We mould and assemble small battery-driven toys and hobby goods for importers. Two of them want a folding camera quadcopter for the gift trade, and we have nothing to offer them.

1. A small four-rotor aircraft, flown from a 2.4 GHz handset, with a forward-looking camera that sends a live picture to a phone. Simple picture quality will do. It carries no other payload.
2. Volume: 100,000 a year.
3. Cost: no more than US$12 ex works, with battery, without handset and box.
4. It folds by hand, with nothing taken off, to fit a space of 170 x 150 x 110 mm. Open arms must stay open in flight.
5. Mass ready to fly: 100 g.
6. Eight minutes of flight on the cell that we stock: 3.7 V, 650 mAh, 42 x 25 x 8 mm, with a BT2.0 plug. The owner takes it out to charge, without tools.
7. Thrust of at least 1.5 times the weight on a fresh battery, so that it can fly in a light breeze.
8. Used outdoors in dry weather, from short grass: at least 35 mm clear under the body.
9. It survives a level fall of 1 m onto its landing gear.
10. Rotor blades give way when they strike something. The owner can change one with a small screwdriver, without opening the body.

We have injection moulding, a tool room, ultrasonic welding, pad printing and hand assembly lines. Regular suppliers do presswork, die casting, turned and headed parts, springs, rubber, foam, circuit boards, motors, cells and radio modules.

# The design

## What the cell allows

The cell holds 0.65 Ah x 3.7 V = 2.4 Wh. If I use 80% of it in eight minutes, the whole aircraft may draw 14.4 W on average. The mass is harder. Four motors and the cell are already 4 x 5.65 + 15.3 = 38 g, and my tally of everything comes to about 114 g. I size the drive for that, which is 0.28 N a rotor in hover.

The cheap layout is a small rotor straight on the motor's shaft, about 65 mm across. The other is a large, slow rotor behind a gear. At 146 mm, air passes the disc at √(0.28 / (2 x 1.2 x 0.0167)) = 2.6 m/s, so four rotors need 3 W ideally and about 6 W with blades of 50% efficiency. Gears at 80% and motors at 70% make that 10.5 W, and the electronics add 1.1 W: about 12 W. Ideal power goes with one over the diameter, so 65 mm rotors need 13 W at their shafts and 19 W from the cell. Direct drive loses.

Brushless motors would last longer, but each needs a three-phase controller. The cost aim decides for coreless brushed motors, 8.5 x 20 mm, with one transistor each.

## Four long arms beside a short body

A stiff 146 mm rotor would stick out of the folded package whichever way it is turned: a folded rotor stands 32.5 mm from the middle of the aircraft's length, and 32.5 + 73 is far over the 85 mm that even the longer side allows. So each blade swings on its own pivot, 90° to either side. Spin straightens it, and it gives way when it hits something.

The arms fold along the body's flanks. If all four lay at one level, two would share the 111 mm between their hinges. With pods of 22 mm at their ends, each could be only 44 mm long, and the blades would beat over the hinges and the body. So the front arms hang under their lugs and the rear arms stand on theirs, 26 mm higher, and they pass each other.

That leaves a narrow window for the arm's length. A front rotor's 73.2 mm blade must miss its own 11.1 mm hinge barrel, which asks for more than 84.3 mm. The folded front hub cap, of 10.9 mm radius, must miss the rear barrel, which asks for less than 111 - 22 = 89 mm. I take 88 mm. Hinges 40 mm from the centreline let the pods pass the flank with 2 mm to spare. With rear lugs no taller than the front ones, the front cap would lie 0.4 mm under the rear arm's floor. The hinge's 0.2 mm of end play, over a root about 21 mm across, lets a front arm's tip rise about 0.8 mm when it is pushed up, so the two could touch. The rear lugs are therefore 2 mm taller, and the cap has 2.4 mm.

## Turning the drive through a right angle

An upright motor with spur gears needs a pod over 25 mm tall. Laid along the arm, the can uses room that the arm has anyway, and the pod is 12.4 mm high. A nylon pinion of 9 teeth, module 0.3, drives an acetal crown gear of 54 teeth: 6:1.

At 5,500 rpm I expect a rotor to take 7 mN m. The motor gives 0.77 mN m an ampere, so 2 A gives 0.77 x 2 x 6 x 0.8 = 7.4 mN m. That is just enough, but with too little in hand for an estimate, so the rotor's torque at that speed has to be measured. 2 A is also what the motor's plug is rated for, so the firmware must hold it there. The rotor shaft is 1.49 mm stainless steel in two 1.5 x 4 x 2 ball bearings. The gear's hub stands between their inner rings with 0.05 mm of end play, so lift goes into the upper bearing and a push into the lower one. The motor and the lower bearing both sit in the lower arm shell, so one moulding sets how deep the teeth can go in.

## Hinges that pass the leads

Each arm has four leads, two for the motor and two for a light. Outside the hinge they would be pinched or snagged over 120° of travel, so the arm turns on a hollow post, 12.6 mm across at its root, and the leads run through it.

A sprung plunger holds the arm at both ends of its travel. With 4.5 N at 8 mm radius on a 45° flank it holds 36 N mm. The rotor's reaction tries to turn the arm with 7 N mm, so there is a factor of five before friction. The dimples lie 3.5° beyond the stops, so the plunger keeps pressing the arm against its stop and takes up the slack.

Left and right arms could each have their own shells. I make the arm symmetric instead, with dimples for both hands, so one pair of moulds fills all four corners with 400,000 arms a year. Only the blades and the motors are handed.

## Body, battery and electronics

The body is two ABS shells with 0.8 mm walls, thin because of the mass. Ribs carry the necks of the lugs on into the body. The cell lies on a foam pad behind a latched belly door that opens with a fingernail. Above it a polypropylene tray takes its push and carries the flight board on silicone grommets, which keep some of the rotors' shake from the motion sensor.

Four motors at 2 A and 0.3 A for the rest make 8.3 A, inside the 9 A of the battery plug. A small slide switch can't carry that. It feeds only the electronics, and the motor transistors stay off without them. The camera, the Wi-Fi video board and its aerial are bought.

Two leaning polypropylene loops hold the belly 47 mm up. The aerial hangs below it, and has 41 mm.

## Making and putting together

At this volume the plastic pieces are injection moulded. ABS goes where stiffness and small shrinkage count: body, door, lower arm shells and hubs. Polypropylene goes where a piece must bend or be light: blades, skids, tray, caps and upper arm shells. The moulds of body and arms draw along the hinge axes, so posts, bosses and sockets all stand upright. The lower body shell needs one slide, for the lens.

Each arm is built aside with its rotor. The rear arms go on the upper shell and the front arms on the lower, each with a screw driven from inside. Then the leads are plugged in, the body is closed with four screws, and the skids snap in. A blade comes off with the two screws of its hub cap. To change a motor, the body has to be opened to reach its plug.

## Check against the brief

- Folded size: met, 133 x 148 x 100 mm against 170 x 150 x 110, with the blades laid back 20° outward of the arms. The taller rear lugs give the front caps 2.4 mm of room: 0.8 mm for their rise, 0.2 mm for the dip that the rear arm's own end play allows above them, and the rest for warped lugs and bending arms. That holds when the two arms of a side are folded one after the other. Swung together, a front cap can pass under the rear arm's motor, where the keel's gate pad hangs 1.8 mm below the floor and leaves 0.6 mm, so the two can touch. The owner's leaflet must therefore ask for one arm at a time. A folded front pod also lies only 0.3 mm above a skid's knee, and its hinge's play can let it sag 0.8 mm, so that knee must be lowered or moved before release. Whether the front caps always pass freely under the rear arms is to be tested, both ways.
- Arms stay open: met, 36 N mm against 7.
- Mass: missed, about 114 g by estimate against 100. Motors and cell are 38 g of it and the walls can't get thinner, so I ask the buyer: will 114 g do, and a gram or two more for stronger front lugs?
- Eight minutes: to be tested. On paper hover takes 12 W of the 14.4 W allowed.
- Thrust: to be tested. Going from 3,900 rpm in hover to 5,500 gives (5,500 / 3,900)² = 2 times the weight, less the cell's sag.
- Clearance: met, 41 mm under the aerial against 35.
- Fall of 1 m: missed as yet, with hardly any margin. I estimate 5 to 6 N at each rotor, and a front lug starts to yield at about 6 N. Thicker walls would help, but the mass is already over. The two front lugs must have them all the same, and how thick has to be worked out for a clear margin before the drop test. The model below doesn't have these thicker walls yet, and can't be released until they are in and the buyer has accepted the mass.
- The stocked cell, its change without tools, blades that give way, blade change from outside: met. The bay is 43 x 26 mm, with foam to take up the thickness; a fingernail opens the latch and the plug is pulled by hand; a blade swings back 90°, and two screws free it.
- Live picture and handset link: met by the bought video set and the radio on the flight board; range to be tested.
- Volume: to be tested; cavities and cycle times aren't settled, and must be worked out for 400,000 arms a year before the moulds are ordered.
- Cost: not costed. Brushed motors and the shared arm shells serve it, but pieces, bought parts and labour have to be priced against the US$12 before release.

Other weak spots stay open. The pinion's 0.96 mm bore is stretched 4% on its 1 mm shaft, so its grip must be checked after warm storage. A blade's tip can rock 3 to 4 mm up or down until spin holds it out; if that makes starts rough, the 0.2 mm of height play at its eye must be cut. The lower body shell is a long, thin filling, so the first shots need watching for flash.

design.py (build123d, millimetres) builds the pieces and their assembly, and ends with product, the parts list, where each made piece names the folder of its shop programs. Its other words: bodies: what moves as one, the first standing still; joins: how the copies of a body hold; joints: a tree, each at 0 in the pose drawn; stops: copies that meet at the end of a range; couples: gears, screws, belts and cables; followers: pushed along until they touch; springs: their two ends; cables: drawn only; order: each copy with the way it comes from, and how far; show: about six seconds of the product at work; yearly: how many are made in a year; spec: the ratings, loads, sizes and flows of such a product; turn: leaves its place by turning; drives: what moves each axis; balances: it walks, flies, swims or balances. Part 1 of 3:

FILE: design.py
"""Folding camera quadcopter. The nose points to -y and the aircraft's left to +x."""

import math
from functools import cache

from build123d import *


UP = (Align.CENTER, Align.CENTER, Align.MIN)
DOWN = (Align.CENTER, Align.CENTER, Align.MAX)
OUTWARD = (Align.MIN, Align.CENTER)
SIDES = (1, -1)

# Moulding
WALL = 0.8
ABS_WALL, PP_WALL = 0.9, 0.72
SKIN_DRAFT = 1.5
DRAFT, SEAT_DRAFT = 0.75, 0.55  # ribs, bosses and cored holes; faces that something runs on
RIB = 0.7
PLAY = 0.1
GRIP = 0.04  # interference of pressed seats
LEAD_IN = 0.3

# Tapping screws: thread, length, pilot, clearance hole, head recess, boss
SCREW_D, SCREW_L, PILOT, CLEAR, RECESS, BOSS = 1.4, 4, 1.1, 1.7, 3.0, 3.0
SCREW_PITCH, FLANGE_D, FLANGE_T = 0.45, 4, 0.35  # the board screws have a flange
HINGE_SCREW_D, HINGE_SCREW_L, HINGE_PILOT, HINGE_CLEAR, HINGE_RECESS, HINGE_BOSS = 1.7, 5, 1.35, 2.0, 3.5, 3.3

# Body shells; heights count from their seam
SEAM = 66.5
BODY_L, BODY_W = 126.6, 55.8
FLANK_R, NOSE_R, CORNER_R = 600, 36, 12
DOME_H, DOME_ALONG_R, DOME_ACROSS_R, CREASE_R = 19.7, 345, 67, 1.2
BELLY, BELLY_R, BELLY_DRAFT = 19.5, 3, 3
FLOOR = WALL - BELLY
LENS_Z, LENS_HOLE = -5.4, 7.6
LOWER_RIBS_Y, LOWER_TAB_H, UPPER_RIBS_Y, UPPER_RIB_T, UPPER_TAB_H = (-20, 16), 1.5, (-2,), 1, 3
BELLY_VENT_Y, BELLY_VENT_PITCH, BELLY_VENT, SIDE_VENT_X, SIDE_VENT = -41.5, 3.6, (13, 2.2), 21.2, (13, 3.8)

# Lugs and arm hinges
HINGE_X, HINGE_Y = 40, 55.5
ARM_ANGLE, FOLD = 30, 120  # open, from the x axis; travel
BARREL_R, NECK_W, NECK_BLEND_R, LUG_BLEND, UNDER_BLEND = 11.1, 15, 3.5, 1.3, 2
LUG_UP, REAR_LUG_UP, LUG_DOWN = 6.5, 8.5, 6  # the rear lugs are taller, so that the front hub caps pass under the rear arms
POST_D, POST_BORE, POST_PLAY, POST_WINDOW, POST_SILL = 12.6, 11, 0.2, 6.5, 3
END_PLAY, KEY_H, KEY_T = 0.2, 4.2, 1  # of an arm along its post; the retainer's two keys
SCREW_OFFSET, SCREW_SPREAD, LUG_SCREW_R = 3.1, 45, 6.9  # screws stand behind the leads in a post, and at the end of a rear lug
LUG_RIB_H = 4  # a rib from each rear post to the end of its lug
BRACKETS = {1: (13, 19), -1: (16, 23)}  # from and to, from the hinge: a neck's outer and inner wall go on into the body
DOWEL_R, DOWEL_D, DOWEL_L = 8.8, 2, 2.5  # keeps the halves of a front lug from sliding, so that they bend as one box
STOP_IN, STOP_OUT, TOOTH_ANGLE, SHOULDER_ANGLE, GUIDE_ANGLE = 7.2, 9.9, 20, 22, 36
DETENT_R, PLUNGER_D, PLUNGER_L, PLUNGER_TIP, POCKET_D, DIMPLE = 8, 2.6, 5.5, 0.7, 2.7, 0.6
DETENT_TURN = 180 + FOLD / 2  # the plunger stands opposite the post's window
DIMPLE_LEAD = 3.5  # degrees: at either stop the plunger is still on its dimple's flank, and presses the arm on
SPRING_D, SPRING_WIRE, SPRING_COILS, SPRING_FREE, SPRING_FITTED = 2.5, 0.35, 7, 7.2, 4.8  # 4.5 N, which holds 0.036 N m and friction
CAP_KEY_ANGLE, CAP_RIB, CAP_RIB_ANGLES = 28, 0.55, (90, 140, 180, 220, 270)
CAP_R, CAP_RIM, CAP_H, CAP_FLAT_R, CAP_DISH = 11, 0.5, 1.7, 6.6, 0.3

# Arms; x runs from the hinge, heights count from the foot of the root
ARM_L, ARM_W = 88, 19.2
ROOT_H, RIM, SHOULDER, CROWN, ARM_EDGE_R, ARM_BLEND_R = 11.2, 1.8, 8.8, 11, 1, 0.7
ARM_FLOOR = RIM + ABS_WALL
ROOT_ROOM = 0.3  # round the lower shell's root, for the two shells' unlike shrinkage
ROOT_RIB_ANGLES = (100, 140, 220, 260)  # they tie the root's two plates together along the plunger's track
POD_R, POD_H, POD_DOME, POD_NECK_R, POD_TOP = 11, 12.4, 13.5, 3.2, 14.2
VENT_D, VENT_PITCH, VENT_ROW = 1.1, 4, 2.8
VENT_ROWS = [(0, 46, 8), (1, 48, 7), (-1, 48, 7), (2, 50, 7), (-2, 50, 7)]  # row, first hole, holes
ARM_SCREWS = [(x, side * 6.1) for x in (13.5, 78.6) for side in SIDES]
ARM_SCREW_SEAT = RIM + 1.2
LIGHT_X, LIGHT_SEAT, LIGHT_D = 43, 5.6, 3
FRONT_ARM_Z, REAR_ARM_Z = -LUG_DOWN - PLAY - ROOT_H, REAR_LUG_UP + PLAY

# Rotor drive
MOTOR_D, MOTOR_L, MOTOR_SHAFT, MOTOR_SHAFT_L, MOTOR_NOSE = 8.5, 20, 1, 5, 3
MOTOR_X, MOTOR_Z, SADDLE_X, BULKHEAD_X = 76.4, 5.75, 59, 75.3
CLIP_X, CLIP_W, CLIP_BARB, CLIP_WINDOW = 66, 3, 0.35, (5.6, 2.5, 7.1)  # the window's length, inner and outer edge
MOTOR_STOP_H = (1.2, 0.6)  # behind the can and before it, where the stop stays under the pinion's collar
GATE_PAD_X, GATE_PAD_D, COLLAR_H = 61.5, 2.4, 2
ARM_WINDOWS_X, ARM_WINDOW, ARM_WINDOW_Y = (27.5, 46), (16.5, 4.4), 4.9
KEEL_WINDOW_X, KEEL_WINDOW = 72, (4.4, 11)
POD_RIB_Y, POD_RIB_H = (4.1, 2.2), 3  # at the bulkhead and at the bearing
MODULE, PRESSURE_ANGLE, BACKLASH = 0.3, 20, 0.08
PINION_TEETH, PINION_SHIFT, PINION_L, PINION_COLLAR = 9, 0.2, 3.8, (3.6, 0.9)
PINION_BORE, PINION_GAP = MOTOR_SHAFT - GRIP, MOTOR_SHAFT_L - PINION_L  # pressed on, flush with the shaft's end
TOOTH_DEPTH, TIP_CLEARANCE, ROTOR_PLAY = 1.95 * MODULE, 0.4 * MODULE, 0.05  # working depth; the rotor's end play
GEAR_TEETH, GEAR_IN, GEAR_OUT, GEAR_HUB_D, GEAR_HOLE_D, GEAR_HOLE_R = 54, 8, 8.9, 3.4, 3.8, 4.9
RATIO = GEAR_TEETH / PINION_TEETH
PINION_R = MODULE * PINION_TEETH / 2
PINION_TIP_R = PINION_R + MODULE * (1 + PINION_SHIFT)
BEARING_BORE, BEARING_D, BEARING_W, INNER_RING_D = 1.5, 4, 2, 2.3  # bearing 681X
LOWER_BEARING_Z, UPPER_BEARING_Z = ARM_FLOOR + 0.2, POD_TOP - WALL - BEARING_W
SHAFT_D, SHAFT_L, SHAFT_FLAT, SHAFT_FLAT_L, SHAFT_CHAMFER = 1.49, 17.5, 0.45, 2, 0.25
KNURL_D, KNURL = 1.56, (3, 7.5)  # the band that the gear is pressed on
SHAFT_Z = LOWER_BEARING_Z
SHAFT_NOTCH, SHAFT_NOTCH_W = 0.3, 1.35  # floor and width of the notch that the cross screw passes through

# Rotors; heights count from the face that the blades lie on
HUB_Z, PIVOT_R = 19.1, 5.7
HUB_SOCKET_D, HUB_SOCKET_L, HUB_PLATE_W, HUB_PLAY = 4, 4.55, 5.4, 0.02
CROSS_SCREW_X, CROSS_SCREW_Y, CROSS_SCREW_Z = 2, SHAFT_NOTCH + SCREW_D / 2 + HUB_PLAY, -2.5  # its head's seat
CROSS_SCREW_L, CROSS_CLEAR, CROSS_PILOT_X = 6, 1.5, -0.9  # its thread begins beyond the shaft
PIVOT_D, PIVOT_H, EYE_D, STOP_RIB_W, STOP_RIB_H = 3, 3.1, 5.8, 1, 0.8
HUB_CAP_R, HUB_CAP_CREST_R, HUB_CAP_EDGE, HUB_CAP_CREST, HUB_CAP_DISH, HUB_SCREW_SEAT = 10.9, 8.4, 3.8, 6.2, 5.1, 4.2
SWING = 90  # of a blade to each side
# Blade sections: distance from the pivot, leading edge (across, height), trailing edge, camber, thickness
BLADE_ROWS = [(0, (7.8, 2.7), (-14.4, -4.3), 1.3, 0.9), (35, (6.9, 1.9), (-10.1, -2.7), 0.8, 0.75), (70, (6, 1.2), (-5.9, -1.3), 0.5, 0.72)]
BLADE_OUTLINE = [(0, 2), (2.6, 2.6), (6, 7.6), (65.3, 6.1), (67.9, -6.1), (7.3, -13.5), (3.2, -2.8), (0, -2)]
BLADE_EDGE, BLADE_TIP_R = 0.72, 2.5  # the edges keep a land

# Skids: a channel bent to a loop, leaning outward from two knees
SKID_Y, SKID_SPAN, SKID_RAIL, SKID_LEG, SKID_LEAN = -5.3, 75, 70, 47.5, 27
SKID_W, SKID_H, SKID_EDGE_R, SKID_CORNER_R, KNEE_R, KNEE_X, SKID_STUB = 5.8, 5.2, 2.4, 5, 3, 25, 6
KNEE_Z = (SKID_LEG + SKID_W / 2) * math.cos(math.radians(SKID_LEAN)) - KNEE_R * math.sin(math.radians(SKID_LEAN)) - SEAM
NOTCH_Z = KNEE_Z + KNEE_R + SKID_H
PEG_T, PEG_W, PEG_L, PEG_PLAY, PEG_TIP, SKID_WEB = 3, 3.8, 6, 0.1, 1.6, 5
PEG_SLIT, PEG_SLIT_Z, PEG_BARB, NOTCH_PLAY = 1.2, 1.4, 0.5, 0.3  # each peg is split into two barbed prongs
PEG_X = KNEE_X - SKID_STUB + PEG_T / 2

# Battery, door and tray
CELL_L, CELL_W, CELL_T, CELL_PLAY = 42, 25, 8, 0.5  # pouch 802540
PAD, PAD_R, PAD_T, PAD_FITTED = (20, 16), 2, 3, 2
DOOR_W, DOOR_FRONT, DOOR_REAR, DOOR_PLAY, LEDGE = 30.2, -27, 44, 0.2, 1  # the opening
DOOR_WALL_H, DOOR_WALL_END, DOOR_WALL_SLOPE, DOOR_RIB_H, DOOR_SLOTS_Y = 5, 2.2, 10, 2.6, (-13.5, 19.5, 34)
LATCH_W, LATCH_T, LATCH_H, LATCH_GAP, BARB, HOOK_X, HOOK_W, HOOK_L = 8.4, 1, 10, 2.2, 0.8, 10, 5, 2
NAIL_D, NAIL_DEPTH = 10.4, 1.6  # the recess in the belly before the latch
PAD_Y = DOOR_REAR - 41
CELL_Z = FLOOR + PAD_FITTED
DECK_Z = CELL_Z + CELL_T
TRAY_SCREW_X, TRAY_BARS_Y = 17.2, (-20.5, 22.5)  # a bar crosses each end of the cell, with a screw at each side
TRAY_RIB_L, TRAY_RIB_H = 31, 2.2
TRAY_SCREWS = [(side * TRAY_SCREW_X, y) for y in TRAY_BARS_Y for side in SIDES]
BATTERY_WIRE, PIGTAIL_Y, PIGTAIL_PITCH, CONNECTOR_AT = 1.4, 26.5, 3, (2, 34)  # where the pigtail leaves the board, and where its socket is stowed

# Boards, camera and aerial
BOARD_W, BOARD_L, BOARD_T, BOARD_R, BOARD_Y, BOARD_Z = 32, 50, 0.8, 3.5, 5, -4.5
BOARD_HOLES = [(sx * 12.5, sy * 21.5) for sy in SIDES for sx in SIDES]
GROMMET_D, GROMMET_WAIST, GROMMET_BORE, GROMMET_LIP, GROMMET_SQUEEZE = 5.2, 3.8, 2.7, 0.9, 0.25
MOTOR_SOCKET_AT, LIGHT_SOCKET_AT, SIGNAL_SOCKET_X = (12.6, 14.2), (13.2, 7.2), 13.2
BAROMETER_AT, BAROMETER_FOAM, BAROMETER_WINDOW, FOAM_R, FOAM_T, RADIO_AERIAL_AT = (-6.4, 4), (5, 4.5), (2.9, 2.4), 1, 1, (4, -23.3)
SWITCH_BOARD, SWITCH_BOARD_R, SWITCH_Y, SWITCH_SCREW_X, SWITCH_PADS_Y = (21, 9), 1.5, 52.5, 7.5, -2.8
SWITCH_L, SWITCH_W, SWITCH_H, SWITCH_PITCH, LEVER, SWITCH_TRAVEL = 8.5, 3.7, 3.5, 2.5, (1.5, 1.5, 2), 2  # slide switch SS-12D00
SMALL_BOARD_Z = FLOOR + 3.7  # switch board and video board
VIDEO_BOARD, VIDEO_Y, VIDEO_SCREWS = (23, 20), -39.5, [(9, -7.5), (-9, 7.5)]
BARREL_D, LENS_D = 7.3, 4.6
CAMERA_W, CAMERA_T, CAMERA_Y, BARREL_L, CAMERA_SCREW_X = 8.4, 4.5, -55.9, 4.6, 6
CAMERA_PAD, CAMERA_PAD_FITTED = (7, 4), 0.7
AERIAL_X, AERIAL_Y, AERIAL_Z, AERIAL_D, AERIAL_L, AERIAL_TIP = 26.8, -24, -22.9, 4.4, 32, (3, 4)
AERIAL_SEAT_Y, COAX_EXIT = -19.8, (SIDE_VENT_X, -31.5)  # the lead leaves by a vent
BELLY_GATE = (23.4, AERIAL_SEAT_Y)  # a pad behind the aerial's seat

CORNERS = {"front left": (1, -1), "front right": (-1, -1), "rear left": (1, 1), "rear right": (-1, 1)}
ROTOR_POSE = {"front left": (-70, -60, -63), "front right": (-16, -36, -39), "rear left": (-82, 30, 37), "rear right": (-87, -48, -47)}
FRONT, REAR = ("front left", "front right"), ("rear left", "rear right")


def tan(degrees):
    return math.tan(math.radians(degrees))


def polar(radius, degrees):
    return radius * math.cos(math.radians(degrees)), radius * math.sin(math.radians(degrees))


def hand(corner):
    """1 where the rotor turns anticlockwise seen from above. The arm folds the other way round."""
    return math.prod(CORNERS[corner])


def hinge(corner, turn=0):
    """The hinge's axis on the seam, x along the open arm or so many degrees toward the folded one."""
    sx, sy = CORNERS[corner]
    heading = sy * (ARM_ANGLE if sx > 0 else 180 - ARM_ANGLE)
    return Location((sx * HINGE_X, sy * HINGE_Y, 0), heading - hand(corner) * turn)


def on_lug(corner, radius, turn):
    """The place (x, y) at that radius from a hinge's axis."""
    return tuple((hinge(corner, turn) * Pos(radius, 0)).position)[:2]


def behind_leads(corner, aside):
    """The frame of a post, turned so that a screw stands on its -x axis: two stand side by side in a front post, one in a rear post."""
    return hinge(corner, FOLD / 2) * Rot(0, 0, aside * SCREW_SPREAD if corner in FRONT else 0)


def cap_screw_at(corner):
    return tuple((behind_leads(corner, 1) * Pos(-SCREW_OFFSET, 0)).position)[:2]


def retainer_screw_at(corner):
    return tuple((behind_leads(corner, -1) * Pos(-SCREW_OFFSET, 0)).position)[:2]


def lug_screw_at(corner):
    return on_lug(corner, LUG_SCREW_R, 0)


def detent_at(corner):
    return on_lug(corner, DETENT_R, DETENT_TURN)


def pin(at, d, root, tip, mode=Mode.ADD, taper=DRAFT):
    """A round boss or cored hole along z, d across at its tip and wider toward its root."""
    radii = (d / 2 + abs(tip - root) * tan(taper), d / 2)
    with Locations((*at, min(root, tip))):
        if taper:
            Cone(*(radii if tip > root else radii[::-1]), abs(tip - root), align=UP, mode=mode)
        else:
            Cylinder(d / 2, abs(tip - root), align=UP, mode=mode)


def rib(at, size, root, tip, angle=0, mode=Mode.ADD):
    """A rib or cored pocket along z, of that size (x, y) at its tip and wider toward its root."""
    more = 2 * abs(tip - root) * tan(DRAFT)
    with BuildPart(mode=Mode.PRIVATE) as wedge:
        with BuildSketch():
            Rectangle(size[0] + more, size[1] + more)
        extrude(amount=abs(tip - root), taper=DRAFT)
    add(Plane((*at, root), x_dir=(*polar(1, angle), 0), z_dir=(0, 0, tip - root)) * wedge.part, mode=mode)


def drafted(plan, height, angle=SKIN_DRAFT):
    """An outline on z = 0 drawn up, or down, with draft."""
    with BuildPart() as prism:
        extrude(plan, abs(height))
        draft(prism.faces().sort_by(Axis.Z)[1:-1], Plane.XY, angle)
    return prism.part if height > 0 else prism.part.rotate(Axis.Y, 180)


def lead_in(at, d, mouth, inward, size=LEAD_IN):
    """The chamfer at the mouth of a hole along z; inward is 1 if the hole runs up from there."""
    pin(at, d - 2 * size, mouth, mouth + inward * 2 * size, Mode.SUBTRACT, taper=45)


def sector(inner, outer, start, end):
    with BuildSketch() as ring:
        with BuildLine():
            arcs = [CenterArc((0, 0), radius, start, end - start) for radius in (inner, outer)]
            for end_of in (0, 1):
                Line(arcs[0] @ end_of, arcs[1] @ end_of)
        make_face()
    return ring.sketch


# ---------------------------------------------------------------- body


@cache
def body_plan(inset=0):
    """The body's outline at the seam: two long flanks, nose and tail, and four round corners."""
    with BuildSketch() as plan:
        Rectangle(2 * BODY_W, 2 * BODY_L)
        for side in SIDES:
            with Locations(Location((side * (BODY_W / 2 - FLANK_R), 0), 90)):
                Circle(FLANK_R - inset, mode=Mode.INTERSECT)
        for side in SIDES:
            with BuildSketch(mode=Mode.SUBTRACT), Locations((0, side * (BODY_L / 2 - NOSE_R))):
                Rectangle(2 * BODY_W, BODY_L, align=(Align.CENTER, Align.MIN if side > 0 else Align.MAX))
                Circle(NOSE_R - inset, mode=Mode.SUBTRACT)
        fillet([v for v in plan.vertices() if abs(v.X) > 1 and abs(v.Y) > BODY_L / 4], CORNER_R - inset)
    return plan.sketch


@cache
def lug_plan(inset=0, corners=FRONT + REAR):
    """The lugs at those corners, whose necks blend into the body just inside its skin."""
    with BuildSketch() as plan:
        add(body_plan(inset + 0.25))
        smooth = [v.center() for v in plan.vertices()]
        with Locations(*[hinge(corner) for corner in corners]):
            Circle(BARREL_R - inset)
            Rectangle(2.4 * BARREL_R, NECK_W - 2 * inset, align=(Align.MAX, Align.CENTER))
        inside = [v for v in plan.vertices() if abs(v.X) < HINGE_X and all((v.center() - s).length > 0.01 for s in smooth)]
        fillet(inside, NECK_BLEND_R + inset)
    return plan.sketch


def lug_blends(level, wall_draft, size, corners=FRONT + REAR):
    """The hollows that run from the lugs' flat faces, above or below the seam, into the body's wall."""
    height = abs(level)
    foot = body_plan(height * tan(wall_draft) + PLAY).wire().moved(Pos(0, 0, height))
    outward = (foot % 0).cross(Vector(0, 0, 1))
    outward *= math.copysign(1, outward.dot(foot @ 0))
    with BuildPart() as blends:
        with BuildSketch(Plane(foot @ 0, x_dir=outward, z_dir=outward.cross(Vector(0, 0, 1)))):
            with BuildLine():
                Polyline((-size * tan(wall_draft), size), (-size * tan(wall_draft), -PLAY), (size + 0.2, -PLAY))
                SagittaArc((size + 0.2, -PLAY), (-size * tan(wall_draft), size), size / 4.4)
            make_face()
        sweep(path=foot)
        add(Pos(0, 0, height - WALL) * drafted(lug_plan(0.5, corners), 2 * size + WALL), mode=Mode.INTERSECT)
    return blends.part if level > 0 else blends.part.rotate(Axis.Y, 180)


@cache
def upper_skin(inset=0):
    """The upper shell's outside, or what lies so far within it."""
    with BuildPart() as skin:
        add(drafted(body_plan(inset), DOME_H + 1))
        with BuildSketch(Plane.XZ) as crown:
            with Locations(Location((0, DOME_H - DOME_ACROSS_R), -90)):
                Circle(DOME_ACROSS_R - inset)
        revolve(Pos(0, 0, DOME_H - DOME_ALONG_R) * Rot(20, 0, 0) * Pos(0, 0, DOME_ALONG_R - DOME_H) * crown.sketch,
                Axis((0, 0, DOME_H - DOME_ALONG_R), (-1, 0, 0)), 40, mode=Mode.INTERSECT)
        fillet(skin.faces().sort_by(Axis.Z)[-1].edges(), CREASE_R - inset)
        for corners, height in ((FRONT, LUG_UP), (REAR, REAR_LUG_UP)):
            with BuildPart() as lugs:
                add(drafted(lug_plan(inset, corners), height - inset))
                if not inset:
                    fillet(lugs.faces().sort_by(Axis.Z)[-1].edges(), 0.3)
    return skin.part


@cache
def lower_skin(inset=0):
    """The lower shell's outside, notched for the skids' knees and for a fingernail, or what lies so far within it."""
    with BuildPart() as skin:
        add(drafted(body_plan(inset), inset - BELLY, BELLY_DRAFT))
        fillet(skin.faces().sort_by(Axis.Z)[0].edges(), BELLY_R - inset)
        with BuildPart() as lugs:
            add(drafted(lug_plan(inset), inset - LUG_DOWN))
            if not inset:
                fillet(lugs.faces().sort_by(Axis.Z)[0].edges(), 0.3)
        for x, y in skid_sockets():
            reach = BODY_W / 2 - PEG_X + PEG_T
            rib((x + math.copysign(reach / 2 - PEG_T / 2 - 0.3, x), y), (reach + 2 * inset, SKID_W + 2 * NOTCH_PLAY + 2 * inset), -BELLY - 1, NOTCH_Z + inset, mode=Mode.SUBTRACT)
        pin((0, DOOR_FRONT), NAIL_D + inset, -BELLY - 1, NAIL_DEPTH + inset - BELLY, Mode.SUBTRACT, taper=45)
    return skin.part


def skid_sockets():
    return [(side * PEG_X, SKID_Y + end * SKID_SPAN / 2) for side in SIDES for end in SIDES]


def hinge_post(corner, root, tip):
    """The hollow post that an arm turns on. It is a closed ring at its root, and has a window for the leads beyond."""
    centre, way = on_lug(corner, 0, 0), math.copysign(1, tip - root)
    with BuildPart() as post:
        pin(centre, POST_D - POST_PLAY, root, tip, taper=SEAT_DRAFT)
        chamfer(post.edges().filter_by(GeomType.CIRCLE).sort_by(Axis.Z)[-1 if way > 0 else 0], LEAD_IN)
        pin(centre, POST_BORE - 0.6, tip, root, Mode.SUBTRACT)
        rib(on_lug(corner, POST_D / 2, FOLD / 2), (POST_D / 2, POST_WINDOW), tip, root + way * POST_SILL, hinge(corner, FOLD / 2).orientation.Z, Mode.SUBTRACT)
    return post.part


def lead_hole(corner, face):
    """The opening in a lug's plate, inside the post. A motor's plug passes it."""
    with BuildSketch(Plane.XY.offset(face)) as hole:
        with Locations(hinge(corner, FOLD / 2)):
            Circle(POST_BORE / 2 - 0.4)
            with Locations((-0.4, 0)):
                Rectangle(POST_D, POST_D, align=OUTWARD, mode=Mode.INTERSECT)
    return hole.sketch


def lug_ribs(corner, face, inward):
    """Ribs inside a lug that tie the plunger's pocket, and the dowel or the screw's boss, to the barrel's wall."""
    plate, start = face + inward * WALL, POST_BORE / 2 - 0.2
    with BuildPart() as ribs:
        rib(on_lug(corner, BARREL_R - 1, DETENT_TURN), (2, POCKET_D), face, 0, hinge(corner, DETENT_TURN).orientation.Z)
        if corner in FRONT:
            rib(on_lug(corner, BARREL_R - 1, 0), (2, 2 * RIB), face, 0, hinge(corner).orientation.Z)
        else:
            rib(on_lug(corner, (start + BARREL_R) / 2, 0), (BARREL_R - start, RIB), face, plate + inward * LUG_RIB_H, hinge(corner).orientation.Z)
    return ribs.part


def neck_brackets(corner, root, has_post):
    """Both walls of a lug's neck go straight on into the body. In the half that has the post they also go on through the barrel."""
    with BuildPart() as brackets:
        for side, (start, end) in BRACKETS.items():
            start = -BARREL_R if has_post else start
            place = hinge(corner) * Pos(-(start + end) / 2, side * hand(corner) * (NECK_W / 2 - WALL))
            rib(tuple(place.position)[:2], (end - start, RIB), root, 0, place.orientation.Z)
    return brackets.part


def pocket_floor(corner):
    depth = PLUNGER_L - DIMPLE + SPRING_FITTED  # from the arm's plate
    return FRONT_ARM_Z + ROOT_H + depth if corner in FRONT else REAR_ARM_Z + RIM - depth


def detent_pocket(corner, face, mouth):
    """A boss inside a lug, bored from the arm's side: parallel where it guides the plunger, drafted round the spring."""
    at, floor = detent_at(corner), pocket_floor(corner)
    inward = math.copysign(1, floor - mouth)
    guided = floor - inward * (SPRING_FITTED - DIMPLE - PLAY)
    pin(at, POCKET_D + 2 * RIB, face + inward * WALL, floor + inward * WALL, taper=SEAT_DRAFT)
    pin(at, POCKET_D, mouth, guided, Mode.SUBTRACT, taper=0)
    pin(at, POCKET_D - PLAY, guided, floor, Mode.SUBTRACT, taper=SEAT_DRAFT)


def seam_ribs(places, thickness, root, tip):
    """Ribs that stiffen a shell's flanks, and their tips, which reach across the seam and locate the other shell."""
    with BuildPart() as ribs:
        for y in places:
            for side in SIDES:
                rib((side * BODY_W / 2, y), (4.6, thickness), root, tip)
    with BuildPart() as tabs:
        add(drafted(body_plan(WALL + 0.05), tip, 8))
        add(ribs.part, mode=Mode.INTERSECT)
    return ribs.part, tabs.part


REAR_CAP_Z = REAR_ARM_Z + ROOT_H + END_PLAY - PLAY
CAP_BOSS_L = REAR_CAP_Z - REAR_LUG_UP
RETAINER_H = -LUG_DOWN - FRONT_ARM_Z


@cache
def make_upper_shell():
    ribs, tabs = seam_ribs(UPPER_RIBS_Y, UPPER_RIB_T, DOME_H, -UPPER_TAB_H)
    with BuildPart() as room:
        add(upper_skin(WALL))
        add(ribs, mode=Mode.SUBTRACT)
        add([neck_brackets(corner, DOME_H, corner in REAR) for corner in CORNERS], mode=Mode.SUBTRACT)
        add([lug_ribs(corner, REAR_LUG_UP, -1) for corner in REAR], mode=Mode.SUBTRACT)
    with BuildPart() as shell:
        add(upper_skin())
        add(lug_blends(LUG_UP, SKIN_DRAFT, LUG_BLEND, FRONT))
        add(lug_blends(REAR_LUG_UP, SKIN_DRAFT, LUG_BLEND, REAR))
        add(room.part, mode=Mode.SUBTRACT)
        add(tabs)
        for corner in FRONT:  # seat and keyway for the cap's spigot, and the dowel's socket
            pin(on_lug(corner, 0, 0), POST_BORE - 0.3, LUG_UP, LUG_UP - WALL, Mode.SUBTRACT, taper=0)
            keyway = sector(POST_BORE / 2 - 1, POST_D / 2, -CAP_KEY_ANGLE - 5, CAP_KEY_ANGLE + 5)
            extrude(Pos(0, 0, LUG_UP) * behind_leads(corner, 1) * keyway, WALL, dir=(0, 0, -1), mode=Mode.SUBTRACT)
            dowel = on_lug(corner, DOWEL_R, 0)
            pin(dowel, DOWEL_D + 2 * RIB, LUG_UP - WALL, 0)
            pin(dowel, DOWEL_D + PLAY / 2, 0, LUG_UP - WALL, Mode.SUBTRACT, taper=SEAT_DRAFT)
            lead_in(dowel, DOWEL_D + PLAY, 0, 1)
        for corner in REAR:
            add(hinge_post(corner, REAR_LUG_UP, REAR_CAP_Z))
            extrude(lead_hole(corner, REAR_LUG_UP), -WALL, mode=Mode.SUBTRACT)
            pin(cap_screw_at(corner), HINGE_CLEAR, REAR_LUG_UP - WALL, REAR_LUG_UP, Mode.SUBTRACT, taper=0)
            pin(lug_screw_at(corner), HINGE_BOSS, REAR_LUG_UP - WALL, 0)
            pin(lug_screw_at(corner), HINGE_PILOT, 0, REAR_LUG_UP - WALL, Mode.SUBTRACT, taper=0)
            lead_in(lug_screw_at(corner), HINGE_PILOT, 0, 1)
            # two shoulders stop the arm, open and folded; a third block guides the plunger up to the arm's plate
            shoulders = [(FOLD / 2, *sorted(side * ((FOLD + TOOTH_ANGLE) / 2 + more) for more in (0, SHOULDER_ANGLE))) for side in SIDES]
            for turn, start, end in [*shoulders, (DETENT_TURN, -GUIDE_ANGLE / 2, GUIDE_ANGLE / 2)]:
                extrude(Pos(0, 0, REAR_LUG_UP) * hinge(corner, turn) * sector(POST_D / 2 - 0.4, STOP_OUT, start, end), RIM - PLAY, dir=(0, 0, 1))
            detent_pocket(corner, REAR_LUG_UP, REAR_LUG_UP + RIM)
    return shell.part


def door_opening(inset=0):
    with BuildSketch(Plane.XY.offset(-BELLY)) as opening:
        with Locations((0, (DOOR_FRONT + DOOR_REAR) / 2)):
            RectangleRounded(DOOR_W - 2 * inset, DOOR_REAR - DOOR_FRONT - 2 * inset, 2 - inset)
    return opening.sketch


def small_board_screws():
    return [(x, VIDEO_Y + y) for x, y in VIDEO_SCREWS] + [(side * SWITCH_SCREW_X, SWITCH_Y) for side in SIDES]


STRAP_Z = LENS_Z + CAMERA_W / 2 + CAMERA_PAD_FITTED
CAMERA_SCREWS = [(side * CAMERA_SCREW_X, CAMERA_Y) for side in SIDES]
PILOT_DEPTH = SCREW_L - WALL + 0.8


@cache
def make_lower_shell():
    ribs, tabs = seam_ribs(LOWER_RIBS_Y, RIB, -BELLY, LOWER_TAB_H)
    with BuildPart() as room:
        add(lower_skin(WALL))
        add(ribs, mode=Mode.SUBTRACT)
        add([neck_brackets(corner, -BELLY, corner in FRONT) for corner in CORNERS], mode=Mode.SUBTRACT)
        add([lug_ribs(corner, -LUG_DOWN, 1) for corner in FRONT], mode=Mode.SUBTRACT)
    with BuildPart() as shell:
        add(lower_skin())
        add(lug_blends(-LUG_DOWN, BELLY_DRAFT, UNDER_BLEND))
        add(room.part, mode=Mode.SUBTRACT)
        add(tabs)
        for corner in FRONT:
            add(hinge_post(corner, -LUG_DOWN, FRONT_ARM_Z + WALL))
            with Locations(hinge(corner, FOLD / 2) * Pos(-POST_D / 2, 0, FRONT_ARM_Z)):  # slot for the retainer's second key
                Box(POST_D / 3, KEY_T + PLAY, KEY_H - 0.5, align=UP, mode=Mode.SUBTRACT)
            extrude(lead_hole(corner, -LUG_DOWN), WALL, mode=Mode.SUBTRACT)
            pin(cap_screw_at(corner), HINGE_BOSS, WALL - LUG_DOWN, LUG_UP - CAP_BOSS_L, taper=0)
            for at in (cap_screw_at(corner), retainer_screw_at(corner)):
                pin(at, HINGE_CLEAR, -LUG_DOWN, 0, Mode.SUBTRACT, taper=0)
            detent_pocket(corner, -LUG_DOWN, -LUG_DOWN)
            pin(on_lug(corner, DOWEL_R, 0), DOWEL_D - PLAY / 2, WALL - LUG_DOWN, DOWEL_L, taper=SEAT_DRAFT)
        for corner in REAR:  # wells for the screws that close the body
            pin(lug_screw_at(corner), HINGE_RECESS + 2 * WALL, WALL - LUG_DOWN, 0)
            rib(on_lug(corner, BARREL_R - 1.3, 0), (1.4, RIB), WALL - LUG_DOWN, 0, hinge(corner).orientation.Z)
            pin(lug_screw_at(corner), HINGE_RECESS, -LUG_DOWN, -WALL, Mode.SUBTRACT)
            pin(lug_screw_at(corner), HINGE_CLEAR, -WALL, 0, Mode.SUBTRACT, taper=0)
        for at in skid_sockets():  # a peg's two barbs hook over its socket's rim
            rib(at, (PEG_T + 2 * WALL, PEG_W + PEG_PLAY + 2 * WALL), NOTCH_Z + WALL, NOTCH_Z + PEG_L)
            with Locations((*at, NOTCH_Z)):
                Box(PEG_T, PEG_W + PEG_PLAY, PEG_L, align=UP, mode=Mode.SUBTRACT)
        # battery door, with a ledge along each side
        extrude(door_opening(), WALL + NAIL_DEPTH, mode=Mode.SUBTRACT)
        with Locations(*[(side * DOOR_W / 2, (DOOR_FRONT + DOOR_REAR) / 2, FLOOR) for side in SIDES]):
            Box(2 * LEDGE, DOOR_REAR - DOOR_FRONT - 6, WALL, align=UP)
        # camera cradle
        rib((0, CAMERA_Y), (2 * CAMERA_SCREW_X, WALL), FLOOR, LENS_Z - CAMERA_W / 2)
        bosses = [(at, STRAP_Z) for at in CAMERA_SCREWS] + [(at, DECK_Z) for at in TRAY_SCREWS] + [(at, SMALL_BOARD_Z) for at in small_board_screws()]
        for at, top in bosses:
            pin(at, BOSS, FLOOR, top)
            pin(at, PILOT, top, max(FLOOR, top - PILOT_DEPTH), Mode.SUBTRACT, taper=0)
        with Locations(Plane.XZ.offset(BODY_L / 2)), Locations((0, LENS_Z)):
            Cylinder(LENS_HOLE / 2, 4, mode=Mode.SUBTRACT)
        # vents, the switch's slot, and the aerial's seat
        with BuildSketch(Plane.XY.offset(-BELLY)):
            with Locations((0, BELLY_VENT_Y)), GridLocations(BELLY_VENT_PITCH, 0, 4, 1):
                SlotOverall(*BELLY_VENT, rotation=90)
            with Locations(*[(side * SIDE_VENT_X, SKID_Y) for side in SIDES]), GridLocations(0, BELLY_VENT[0] + 1.5, 1, 4):
                SlotOverall(*SIDE_VENT, rotation=90)
            with Locations((0, SWITCH_Y)):
                RectangleRounded(LEVER[0] + SWITCH_TRAVEL + 1, LEVER[1] + 1, 0.4)
        extrude(amount=WALL, mode=Mode.SUBTRACT)
        with BuildPart():
            rib((AERIAL_X - 1.6, AERIAL_SEAT_Y), (1.7, 9), BELLY_R - BELLY, AERIAL_Z)
            pin(BELLY_GATE, GATE_PAD_D, FLOOR, AERIAL_Z, taper=3)
            add(lower_skin(WALL / 2), mode=Mode.SUBTRACT)
            with Locations(Location((AERIAL_X, AERIAL_SEAT_Y, AERIAL_Z), (90, 0, 0))):
                Cylinder(AERIAL_D / 2 + 0.03, 12, mode=Mode.SUBTRACT)
    return shell.part


LATCH_Y = DOOR_FRONT + DOOR_PLAY  # the latch's outer face
BARB_SEAT = FLOOR + NAIL_DEPTH + PLAY
BAY_W, BAY_L = CELL_W + 2 * CELL_PLAY, CELL_L + 2 * CELL_PLAY


@cache
def make_battery_door():
    middle, length = (DOOR_FRONT + DOOR_REAR) / 2, DOOR_REAR - DOOR_FRONT - 3
    with BuildPart() as door:
        extrude(door_opening(DOOR_PLAY), WALL)
        with Locations((0, LATCH_Y, -BELLY)):
            Box(LATCH_W + 2.4, 2 * (LATCH_T + LATCH_GAP), WALL, align=UP, mode=Mode.SUBTRACT)
        with BuildSketch(Plane.XY.offset(-BELLY)):  # cooling slots
            with Locations(*[(0, y) for y in DOOR_SLOTS_Y]), GridLocations(BELLY_VENT_PITCH, 0, 6, 1):
                SlotOverall(*BELLY_VENT, rotation=90)
        extrude(amount=WALL, mode=Mode.SUBTRACT)
        # the latch: a hairpin spring with a barb. Its tab lies flush with the belly
        lean, top, back = LATCH_H * tan(3), LATCH_H - BELLY, LATCH_Y + LATCH_T + LATCH_GAP
        with BuildSketch(Plane.YZ) as latch:
            Polygon((LATCH_Y, -BELLY), (LATCH_Y + LATCH_T, -BELLY), (LATCH_Y + LATCH_T + lean, top - LATCH_T), (back - lean, top - LATCH_T), (back, -BELLY),
                    (back + LATCH_T, -BELLY), (back + LATCH_T, FLOOR), (back + LATCH_T - lean, top), (LATCH_Y + lean, top), (LATCH_Y + lean / 2, BARB_SEAT + 3.1),
                    (DOOR_FRONT - BARB, BARB_SEAT + 0.5), (DOOR_FRONT - BARB, BARB_SEAT), (LATCH_Y, BARB_SEAT), align=None)
        with BuildPart():
            extrude(latch.sketch, LATCH_W, both=True)
            rib((0, LATCH_Y), (LATCH_W, 5 * LATCH_GAP), -BELLY, top, mode=Mode.INTERSECT)
        with BuildPart():  # a wall on each side of the cell makes the door a channel
            for side in SIDES:
                rib((side * (BAY_W + WALL) / 2, middle), (WALL, length), FLOOR, FLOOR + DOOR_WALL_H)
            with BuildSketch(Plane.YZ), Locations((middle, FLOOR + DOOR_WALL_END)):
                Trapezoid(length + 1, DOOR_WALL_H, DOOR_WALL_SLOPE, align=(Align.CENTER, Align.MIN))
                Rectangle(length + 1, DOOR_WALL_END, align=(Align.CENTER, Align.MAX))
            extrude(amount=DOOR_W, both=True, mode=Mode.INTERSECT)
        rib((0, back + LATCH_T / 2), (BAY_W + WALL, WALL), FLOOR, FLOOR + DOOR_RIB_H)  # ties the latch to both walls
        beside = (PAD[1] + WALL) / 2 + PLAY
        for side in SIDES:  # ribs beside the pad and back from the latch, which take the cell in a crash, and hooks over the floor
            rib((0, PAD_Y + side * beside), (BAY_W + WALL, WALL), FLOOR, CELL_Z - 2 * PLAY)
            rib((side * BELLY_VENT_PITCH, (PAD_Y - beside + back + LATCH_T / 2) / 2), (WALL, PAD_Y - beside - back - LATCH_T / 2), FLOOR, CELL_Z - 2 * PLAY)
            with Locations((side * HOOK_X, DOOR_REAR, FLOOR)):
                Box(HOOK_W, 2 * HOOK_L, WALL, align=UP)
    return door.part


def foam_pad(size, radius, thickness, window=None):
    with BuildPart() as pad:
        with BuildSketch():
            RectangleRounded(*size, radius)
            if window:
                RectangleRounded(*window, radius / 2, mode=Mode.SUBTRACT)
        extrude(amount=thickness)
    return pad.part


@cache
def make_battery_pad():
    return foam_pad(PAD, PAD_R, PAD_T)


@cache
def make_camera_pad():
    return foam_pad(CAMERA_PAD, FOAM_R, FOAM_T)


TRAY_POSTS = [(x, BOARD_Y + y) for x, y in BOARD_HOLES]
BOARD_SCREW_Z = BOARD_T + GROMMET_LIP - GROMMET_SQUEEZE  # above the board's underside
TRAY_LEG_X, TRAY_LEG_L = DOOR_W / 2 - 0.4, 3.6


@cache
def make_battery_tray():
    """z = 0 is the deck's underside."""
    fence, post = PP_WALL + 2 * CELL_T * tan(DRAFT), BOARD_Z - GROMMET_LIP - DECK_Z
    with BuildPart() as tray:
        with BuildSketch():
            Rectangle(BAY_W + 2 * fence, BAY_L + 2 * fence)
            with GridLocations(BAY_W / 2 - 1, BAY_L / 3 - 0.5, 2, 3):  # windows
                RectangleRounded(BAY_W / 2 - 3.2, BAY_L / 3 - 2.8, 1.5, mode=Mode.SUBTRACT)
            for x, y in TRAY_POSTS:
                with Locations((x, y - math.copysign(2, y))):
                    SlotCenterToCenter(4, BOSS + 1.4, rotation=90)
                with Locations((math.copysign(TRAY_LEG_X + fence / 2 - 1.5, x), y)):
                    Rectangle(3, TRAY_LEG_L + 0.3)
            with Locations(*[(0, y) for y in TRAY_BARS_Y]):  # two bars, whose ends are the ears
                SlotCenterToCenter(2 * TRAY_SCREW_X, BOSS + 1.4)
            with Locations(*TRAY_SCREWS):
                Circle(CLEAR / 2, mode=Mode.SUBTRACT)
            with Locations((0, PIGTAIL_Y - 1.5)):  # a tongue with two keyholes grips the pigtail, so that a pull doesn't reach the board
                RectangleRounded(2 * PIGTAIL_PITCH + 1.4, 7, 1)
            with Locations((0, PIGTAIL_Y)), GridLocations(PIGTAIL_PITCH, 0, 2, 1):
                Circle(BATTERY_WIRE / 2, mode=Mode.SUBTRACT)
                Rectangle(BATTERY_WIRE - 0.4, 3, align=(Align.CENTER, Align.MIN), mode=Mode.SUBTRACT)
        extrude(amount=WALL)
        for y in TRAY_BARS_Y:  # a rib on each bar and a spine between them carry the cell's push to the screws
            rib((0, y), (TRAY_RIB_L, PP_WALL), WALL, WALL + TRAY_RIB_H)
        rib((0, sum(TRAY_BARS_Y) / 2), (PP_WALL, TRAY_BARS_Y[1] - TRAY_BARS_Y[0]), WALL, WALL + TRAY_RIB_H)
        for x, y in TRAY_POSTS:  # a leg stands on the shell's ledge beside each of the board's posts
            rib((math.copysign(TRAY_LEG_X, x), y), (PP_WALL, TRAY_LEG_L), 0, FLOOR + WALL - DECK_Z)
        for side in SIDES:  # fences before and behind the cell
            for end in SIDES:
                rib((side * (BAY_W / 2 - 4), end * (BAY_L + fence) / 2), (4, PP_WALL), 0, 2 - CELL_T)
        for at in TRAY_POSTS:  # the screw seats on the post, which passes through the grommet; the grommet stands on its ribs
            pin(at, GROMMET_BORE - PLAY, WALL, BOARD_SCREW_Z + BOARD_Z - DECK_Z, taper=0.55)
            for angle in (0, 90):
                rib(at, (BOSS + 1.2, PP_WALL), WALL, post, angle)
            pin(at, PILOT, BOARD_SCREW_Z + BOARD_Z - DECK_Z, WALL, Mode.SUBTRACT, taper=0)
    return tray.part


@cache
def make_camera_strap():
    with BuildPart() as strap:
        with BuildSketch():
            RectangleRounded(2 * CAMERA_SCREW_X + BOSS + 0.6, CAMERA_T + 2 * (PLAY + WALL), 1.5)
            with GridLocations(2 * CAMERA_SCREW_X, 0, 2, 1):
                Circle(CLEAR / 2, mode=Mode.SUBTRACT)
        extrude(amount=WALL)
        with GridLocations(5.4, CAMERA_T + 2 * PLAY + WALL, 2, 2):  # claws before and behind the camera
            Box(2, WALL, CAMERA_PAD_FITTED + 0.9, align=DOWN)
    return strap.part


@cache
def make_hinge_cap():
    with BuildPart() as cap:
        spigot = POST_BORE / 2 - 0.25
        with BuildSketch(Plane.XZ):
            with BuildLine():
                Polyline((0, CAP_H - CAP_DISH), (0, CAP_H - CAP_DISH - WALL), (spigot - 0.8, CAP_H - WALL - 0.15), (spigot - 0.75, -0.7), (spigot - LEAD_IN, -0.7), (spigot, LEAD_IN - 0.7), (spigot, 0),
                         (POST_D / 2 - 0.6, 0), (POST_D / 2 - 0.5, CAP_H - WALL), (CAP_R - 2.6, 0.55), (CAP_R - 0.9, 0), (CAP_R, 0), (CAP_R, CAP_RIM))
                SagittaArc((CAP_R, CAP_RIM), (CAP_FLAT_R, CAP_H), -0.2)
                Line((CAP_FLAT_R, CAP_H), (CAP_FLAT_R - 1, CAP_H))
                TangentArc((0, CAP_H - CAP_DISH), (CAP_FLAT_R - 1, CAP_H), tangent=(1, 0))
            make_face()
        revolve(axis=Axis.Z)
        with BuildPart():  # ribs that a rear arm bears on
            for angle in (CAP_KEY_ANGLE, *CAP_RIB_ANGLES, -CAP_KEY_ANGLE):
                rib(polar((spigot + CAP_R) / 2, angle), (CAP_R - spigot, CAP_RIB), CAP_H, 0, angle)
            pin((0, 0), 2 * CAP_FLAT_R, 0, CAP_H - WALL / 2, Mode.INTERSECT, taper=72)
        for side in SIDES:  # two of them go on as keys into the post's window
            rib(polar(spigot + 0.2, side * CAP_KEY_ANGLE), (1.2, CAP_RIB), 0, -0.7, side * CAP_KEY_ANGLE)
        pin((-SCREW_OFFSET, 0), HINGE_BOSS - 0.1, 1, -CAP_BOSS_L, taper=SEAT_DRAFT)
        pin((-SCREW_OFFSET, 0), HINGE_PILOT - 0.2, -CAP_BOSS_L, 0.55, Mode.SUBTRACT, taper=SEAT_DRAFT)
        lead_in((-SCREW_OFFSET, 0), HINGE_PILOT, -CAP_BOSS_L, 1)
    return cap.part


RETAINER_BOSS, RETAINER_ACCESS = (polar(-SCREW_OFFSET, aside * SCREW_SPREAD) for aside in (-1, 1))


@cache
def make_hinge_retainer():
    """Holds a front arm on its post; the ends of its notch stop the arm. x points through the post's window."""
    height = RIM + PLAY - END_PLAY
    with BuildPart() as retainer:
        with BuildSketch():
            Circle(STOP_OUT)
            add(sector(STOP_IN, BARREL_R, -(FOLD + TOOTH_ANGLE) / 2, (FOLD + TOOTH_ANGLE) / 2), mode=Mode.SUBTRACT)
        extrude(amount=height)
        with BuildSketch(Plane.XY.offset(WALL)):  # the arm bears on a ring round the post, and on the rim
            Circle(STOP_IN - WALL)
            for start in (FOLD / 2 + TOOTH_ANGLE, 185):
                add(sector(STOP_IN, STOP_OUT - WALL, start, start + 175 - FOLD / 2 - TOOTH_ANGLE))
            with Locations((POST_D / 2 - 1.5, 0)):
                Rectangle(STOP_IN, POST_WINDOW, align=OUTWARD, mode=Mode.SUBTRACT)
        extrude(amount=RIM, mode=Mode.SUBTRACT)
        with BuildPart():  # two keys take the stops' torque: one fills the post's window under the leads, one lies in its slot
            rib((POST_D / 2, 0), (3, POST_WINDOW), WALL, KEY_H)
            with Locations((0, 0, WALL)):
                Box(2 * POST_D, KEY_T, KEY_H - WALL - 0.7, align=UP)
            pin((0, 0), POST_D - 0.3, WALL, KEY_H, Mode.INTERSECT)
        pin(RETAINER_BOSS, HINGE_BOSS, WALL, RETAINER_H, taper=SEAT_DRAFT)
        pin(RETAINER_BOSS, HINGE_PILOT, 0, RETAINER_H, Mode.SUBTRACT, taper=0)
        lead_in(RETAINER_BOSS, HINGE_PILOT, RETAINER_H, -1)
        pin(RETAINER_ACCESS, HINGE_RECESS, 0, KEY_H, Mode.SUBTRACT, taper=0)  # the way in of the screw that closes the body
    return retainer.part


@cache
def make_detent_plunger():
    """The tip lies on z = 0 and points down."""
    cone = (PLUNGER_D - PLUNGER_TIP) / 2
    with BuildPart() as plunger:
        pin((0, 0), PLUNGER_TIP, cone, 0, taper=45)
        pin((0, 0), PLUNGER_D, cone, PLUNGER_L - LEAD_IN, taper=0)
        pin((0, 0), PLUNGER_D - LEAD_IN, PLUNGER_L - LEAD_IN, PLUNGER_L, taper=26)
    return plunger.part


@cache
def make_detent_spring():
    with BuildPart() as spring:
        Cylinder(SPRING_D / 2, SPRING_FITTED, align=UP)
        Cylinder(SPRING_D / 2 - SPRING_WIRE, SPRING_FITTED, align=UP, mode=Mode.SUBTRACT)
    return spring.part


def skid_section(inset=0):
    """The channel's outside, or its hollow, across the skid's plane."""
    with BuildSketch(Plane.YZ) as section:
        Trapezoid(SKID_W - 2 * inset, SKID_H - inset, 86, align=(Align.CENTER, Align.MIN))
        fillet(section.vertices().group_by(Axis.Y)[-1], SKID_EDGE_R - inset)
    return section.sketch


def skid_bar(inset):
    knee = Axis((0, 0, -KNEE_R), (0, -1, 0))
    with BuildPart() as bar:
        with BuildLine() as path:
            FilletPolyline((0, SKID_SPAN / 2), (2, SKID_SPAN / 2), (SKID_LEG, SKID_RAIL / 2), (SKID_LEG, -SKID_RAIL / 2), (2, -SKID_SPAN / 2), (0, -SKID_SPAN / 2), radius=SKID_CORNER_R)
        sweep(Pos(0, SKID_SPAN / 2) * skid_section(inset), path.line)
        for end in SIDES:
            start = Pos(0, end * SKID_SPAN / 2) * skid_section(inset)
            revolve(start, knee, 90 - SKID_LEAN)
            extrude(start.rotate(knee, 90 - SKID_LEAN), -SKID_STUB)
    return bar.part


# In the skid's own frame x runs down the legs and z out of its plane. KNEE is the upright frame at the knees' axis.
KNEE = Pos(0, 0, -KNEE_R) * Rot(0, SKID_LEAN - 90, 0)

def skid_peg():
    """Upright, from the top of the knee: solid where it enters its socket, then two prongs with a barb each."""
    side, catch = PEG_W / 2, PEG_L + PLAY
    with BuildPart() as peg:
        with BuildSketch(Plane.YZ):
            Polygon((0, -2.3), (side, -2.3), (side, catch), (side + PEG_BARB, catch), (side + PEG_BARB, catch + 0.3), (side - LEAD_IN, catch + PEG_TIP),
                    (PEG_SLIT / 2, catch + PEG_TIP), (PEG_SLIT / 2, PEG_SLIT_Z), (0, PEG_SLIT_Z), align=None)
            with Locations((0, PEG_SLIT_Z)):
                Circle(PEG_SLIT / 2, mode=Mode.SUBTRACT)
            mirror(about=Plane.YZ)
        extrude(amount=(PEG_T - PEG_PLAY) / 2, both=True)
    return peg.part


@cache
def make_skid():
    with BuildPart() as hollow:
        add(skid_bar(PP_WALL))
        with BuildPart(mode=Mode.SUBTRACT):  # a web ties each peg to its knee
            for end in SIDES:
                rib((0, end * SKID_SPAN / 2), (4 * SKID_STUB, PP_WALL), SKID_H, -KNEE_R - SKID_STUB)
            with BuildSketch(Plane.XZ):
                Polygon((0, 0), (SKID_WEB, SKID_H), (-SKID_LEG, SKID_H), (-SKID_LEG, -SKID_LEG), (0, -SKID_LEG), align=None)
            extrude(amount=SKID_SPAN, both=True, mode=Mode.INTERSECT)
    with BuildPart() as skid:
        add(skid_bar(0))
        peg = KNEE * Pos(PEG_X - KNEE_X, SKID_SPAN / 2, KNEE_R + SKID_H) * skid_peg()
        add([peg, mirror(peg, Plane.XZ, mode=Mode.PRIVATE)])
        add(hollow.part, mode=Mode.SUBTRACT)
    return skid.part


# ---------------------------------------------------------------- arms


@cache
def arm_skin(inset=0):
    """An arm's outside from root to gear pod, or what lies so far within it."""
    half, lean = ARM_W / 2 - inset, tan(1)
    crown_r = ((ARM_W / 2) ** 2 + (CROWN - SHOULDER) ** 2) / (2 * (CROWN - SHOULDER))
    foot = 0 if inset else RIM
    with BuildPart() as skin:
        with BuildSketch(Plane.YZ) as section:
            Polygon((-half, foot), (half, foot), (half - lean * ROOT_H, ROOT_H + foot), (lean * ROOT_H - half, ROOT_H + foot), align=None)
            with Locations(Location((0, CROWN - crown_r), -90)):
                Circle(crown_r - inset, mode=Mode.INTERSECT)
            fillet(section.vertices().group_by(Axis.Y)[-1], max(ARM_EDGE_R - inset, 0.2))
        extrude(amount=ARM_L)
        pin((0, 0), 2 * (BARREL_R - inset - lean * POD_H), 0, POD_H, taper=1)
        with BuildSketch(Plane.XZ.shift_origin((ARM_L, 0, 0))) as pod:
            edge = (POD_R - inset - lean * (POD_H - RIM), POD_H - inset)
            with BuildLine():
                Polyline((POD_NECK_R, POD_DOME - inset), (0, POD_DOME - inset), (0, foot), (POD_R - inset, foot), edge)
                SagittaArc(edge, (POD_NECK_R, POD_DOME - inset), -0.3)
            make_face()
            if not inset:
                fillet(pod.vertices().sort_by(Axis.X)[-2], ARM_BLEND_R)
        revolve(axis=Axis((ARM_L, 0, 0), (0, 0, 1)))
        if not inset:  # the crown and the flanks blend into barrel and pod
            fillet(skin.edges().filter_by(GeomType.BSPLINE), ARM_BLEND_R)
        pin((0, 0), 3 * BARREL_R, POD_TOP, ROOT_H - inset, Mode.SUBTRACT, taper=0)
    return skin.part


def root_bore(face, inward, thickness):
    """The bore for the hinge post through a plate of the root, and two dimples for the plunger. Left and right arms use them the other way round."""
    pin((0, 0), POST_D + POST_PLAY, face, face + inward * COLLAR_H, Mode.SUBTRACT, taper=0)
    lead_in((0, 0), POST_D + POST_PLAY, face, inward, 0.2)
    throat = PLUNGER_TIP + 4 * DETENT_R * math.sin(math.radians(DIMPLE_LEAD / 2))
    for side in SIDES:
        at = polar(DETENT_R, side * (DETENT_TURN + DIMPLE_LEAD))
        pin(at, throat - 2 * PLAY, face, face + inward * (DIMPLE + PLAY), Mode.SUBTRACT, taper=45)
        pin(at, throat - 2 * PLAY, face, face + inward * thickness, Mode.SUBTRACT, taper=0)


def motor_room(d, start, end, mode=Mode.SUBTRACT):
    with Locations(Location((start, 0, MOTOR_Z), (0, 90, 0))):
        Cylinder(d / 2, end - start, align=UP, mode=mode)


def vent_holes():
    return [(first + k * VENT_PITCH, row * VENT_ROW) for row, first, holes in VENT_ROWS for k in range(holes)]


POD = (ARM_L, 0)
SADDLE_W = MOTOR_D + 2.4


@cache
def make_upper_arm_shell():
    with BuildPart() as fittings:
        rib((SADDLE_X, 0), (PP_WALL, SADDLE_W), CROWN, MOTOR_Z + 0.2)
        rib((BULKHEAD_X, 0), (PP_WALL, ARM_W), CROWN, MOTOR_Z + PLAY / 2)  # the front saddle shuts the gears off from the vents
        motor_room(MOTOR_D - GRIP, MOTOR_X - MOTOR_L, MOTOR_X)
        for x, y in ARM_SCREWS:
            pin((x, y), BOSS, POD_TOP, ARM_SCREW_SEAT + ABS_WALL)
            rib((x, math.copysign(ARM_W / 2 - 1.2, y)), (WALL, 2), POD_TOP, ARM_SCREW_SEAT + ABS_WALL + 0.4)
            pin((x, y), PILOT, RIM, SHOULDER, Mode.SUBTRACT, taper=0)
        pin(POD, BEARING_D + 2 * WALL, POD_TOP, UPPER_BEARING_Z)
        start = (POST_D + POST_PLAY) / 2 + ABS_WALL + 0.3
        for angle in ROOT_RIB_ANGLES:
            rib(polar((start + BARREL_R) / 2, angle), (BARREL_R - start, PP_WALL), ROOT_H, ARM_FLOOR, angle)
    with BuildPart() as room:
        add(arm_skin(WALL))
        add(fittings.part, mode=Mode.SUBTRACT)
    with BuildPart() as shell:
        add(arm_skin())
        pin(POD, 2 * POD_NECK_R - 0.6, POD_DOME, POD_TOP, taper=12)
        add(room.part, mode=Mode.SUBTRACT)
        pin(POD, BEARING_D - GRIP, UPPER_BEARING_Z, UPPER_BEARING_Z + BEARING_W, Mode.SUBTRACT, taper=0)
        lead_in(POD, BEARING_D - GRIP, UPPER_BEARING_Z, 1)
        pin(POD, INNER_RING_D + 0.7, UPPER_BEARING_Z, POD_TOP, Mode.SUBTRACT, taper=0)
        root_bore(ROOT_H, -1, WALL)
        with Locations(*[(x, y, SHOULDER) for x, y in vent_holes()]):
            Cylinder(VENT_D / 2, CROWN, align=UP, mode=Mode.SUBTRACT)
    return shell.part


def arm_cover_plan():
    """The lower shell lies inside the upper one's rim. The pod locates it, and the root has room to spare."""
    gap = WALL + PLAY / 2 + ARM_FLOOR * tan(1)
    with BuildSketch() as plan:
        Rectangle(ARM_L, ARM_W - 2 * gap, align=OUTWARD)
        Circle(BARREL_R - gap - ROOT_ROOM)
        with Locations(POD):
            Circle(POD_R - gap)
    return plan.sketch


KEEL = (MOTOR_X - MOTOR_L - 3 * PLAY, MOTOR_X + PLAY)
CLIP_Y, BARB_Z = MOTOR_D / 2 + 0.02, MOTOR_Z + math.sqrt(CLIP_BARB * (MOTOR_D - CLIP_BARB))


def clip_face():
    """A clip seen from the motor. Its edges lean as much as the mould's blade under the barb needs."""
    with BuildSketch(Plane.XZ) as face, Locations((CLIP_X, ARM_FLOOR)):
        Trapezoid(CLIP_W + 0.6, MOTOR_D, 86.5, align=(Align.CENTER, Align.MIN))
    return face.sketch


def keel_window():
    with BuildSketch() as window, Locations((KEEL_WINDOW_X, 0)):
        RectangleRounded(*KEEL_WINDOW, 1)
    return window.sketch


def clip_windows():
    length, inner, outer = CLIP_WINDOW
    with BuildSketch() as windows:
        with Locations((CLIP_X, inner)):
            Rectangle(length, outer - inner, align=(Align.CENTER, Align.MIN))
        with Locations((CLIP_X, CLIP_Y)):
            Rectangle(CLIP_W + 0.6, outer, align=(Align.CENTER, Align.MIN), mode=Mode.SUBTRACT)
        mirror(about=Plane.XZ)
    return windows.sketch
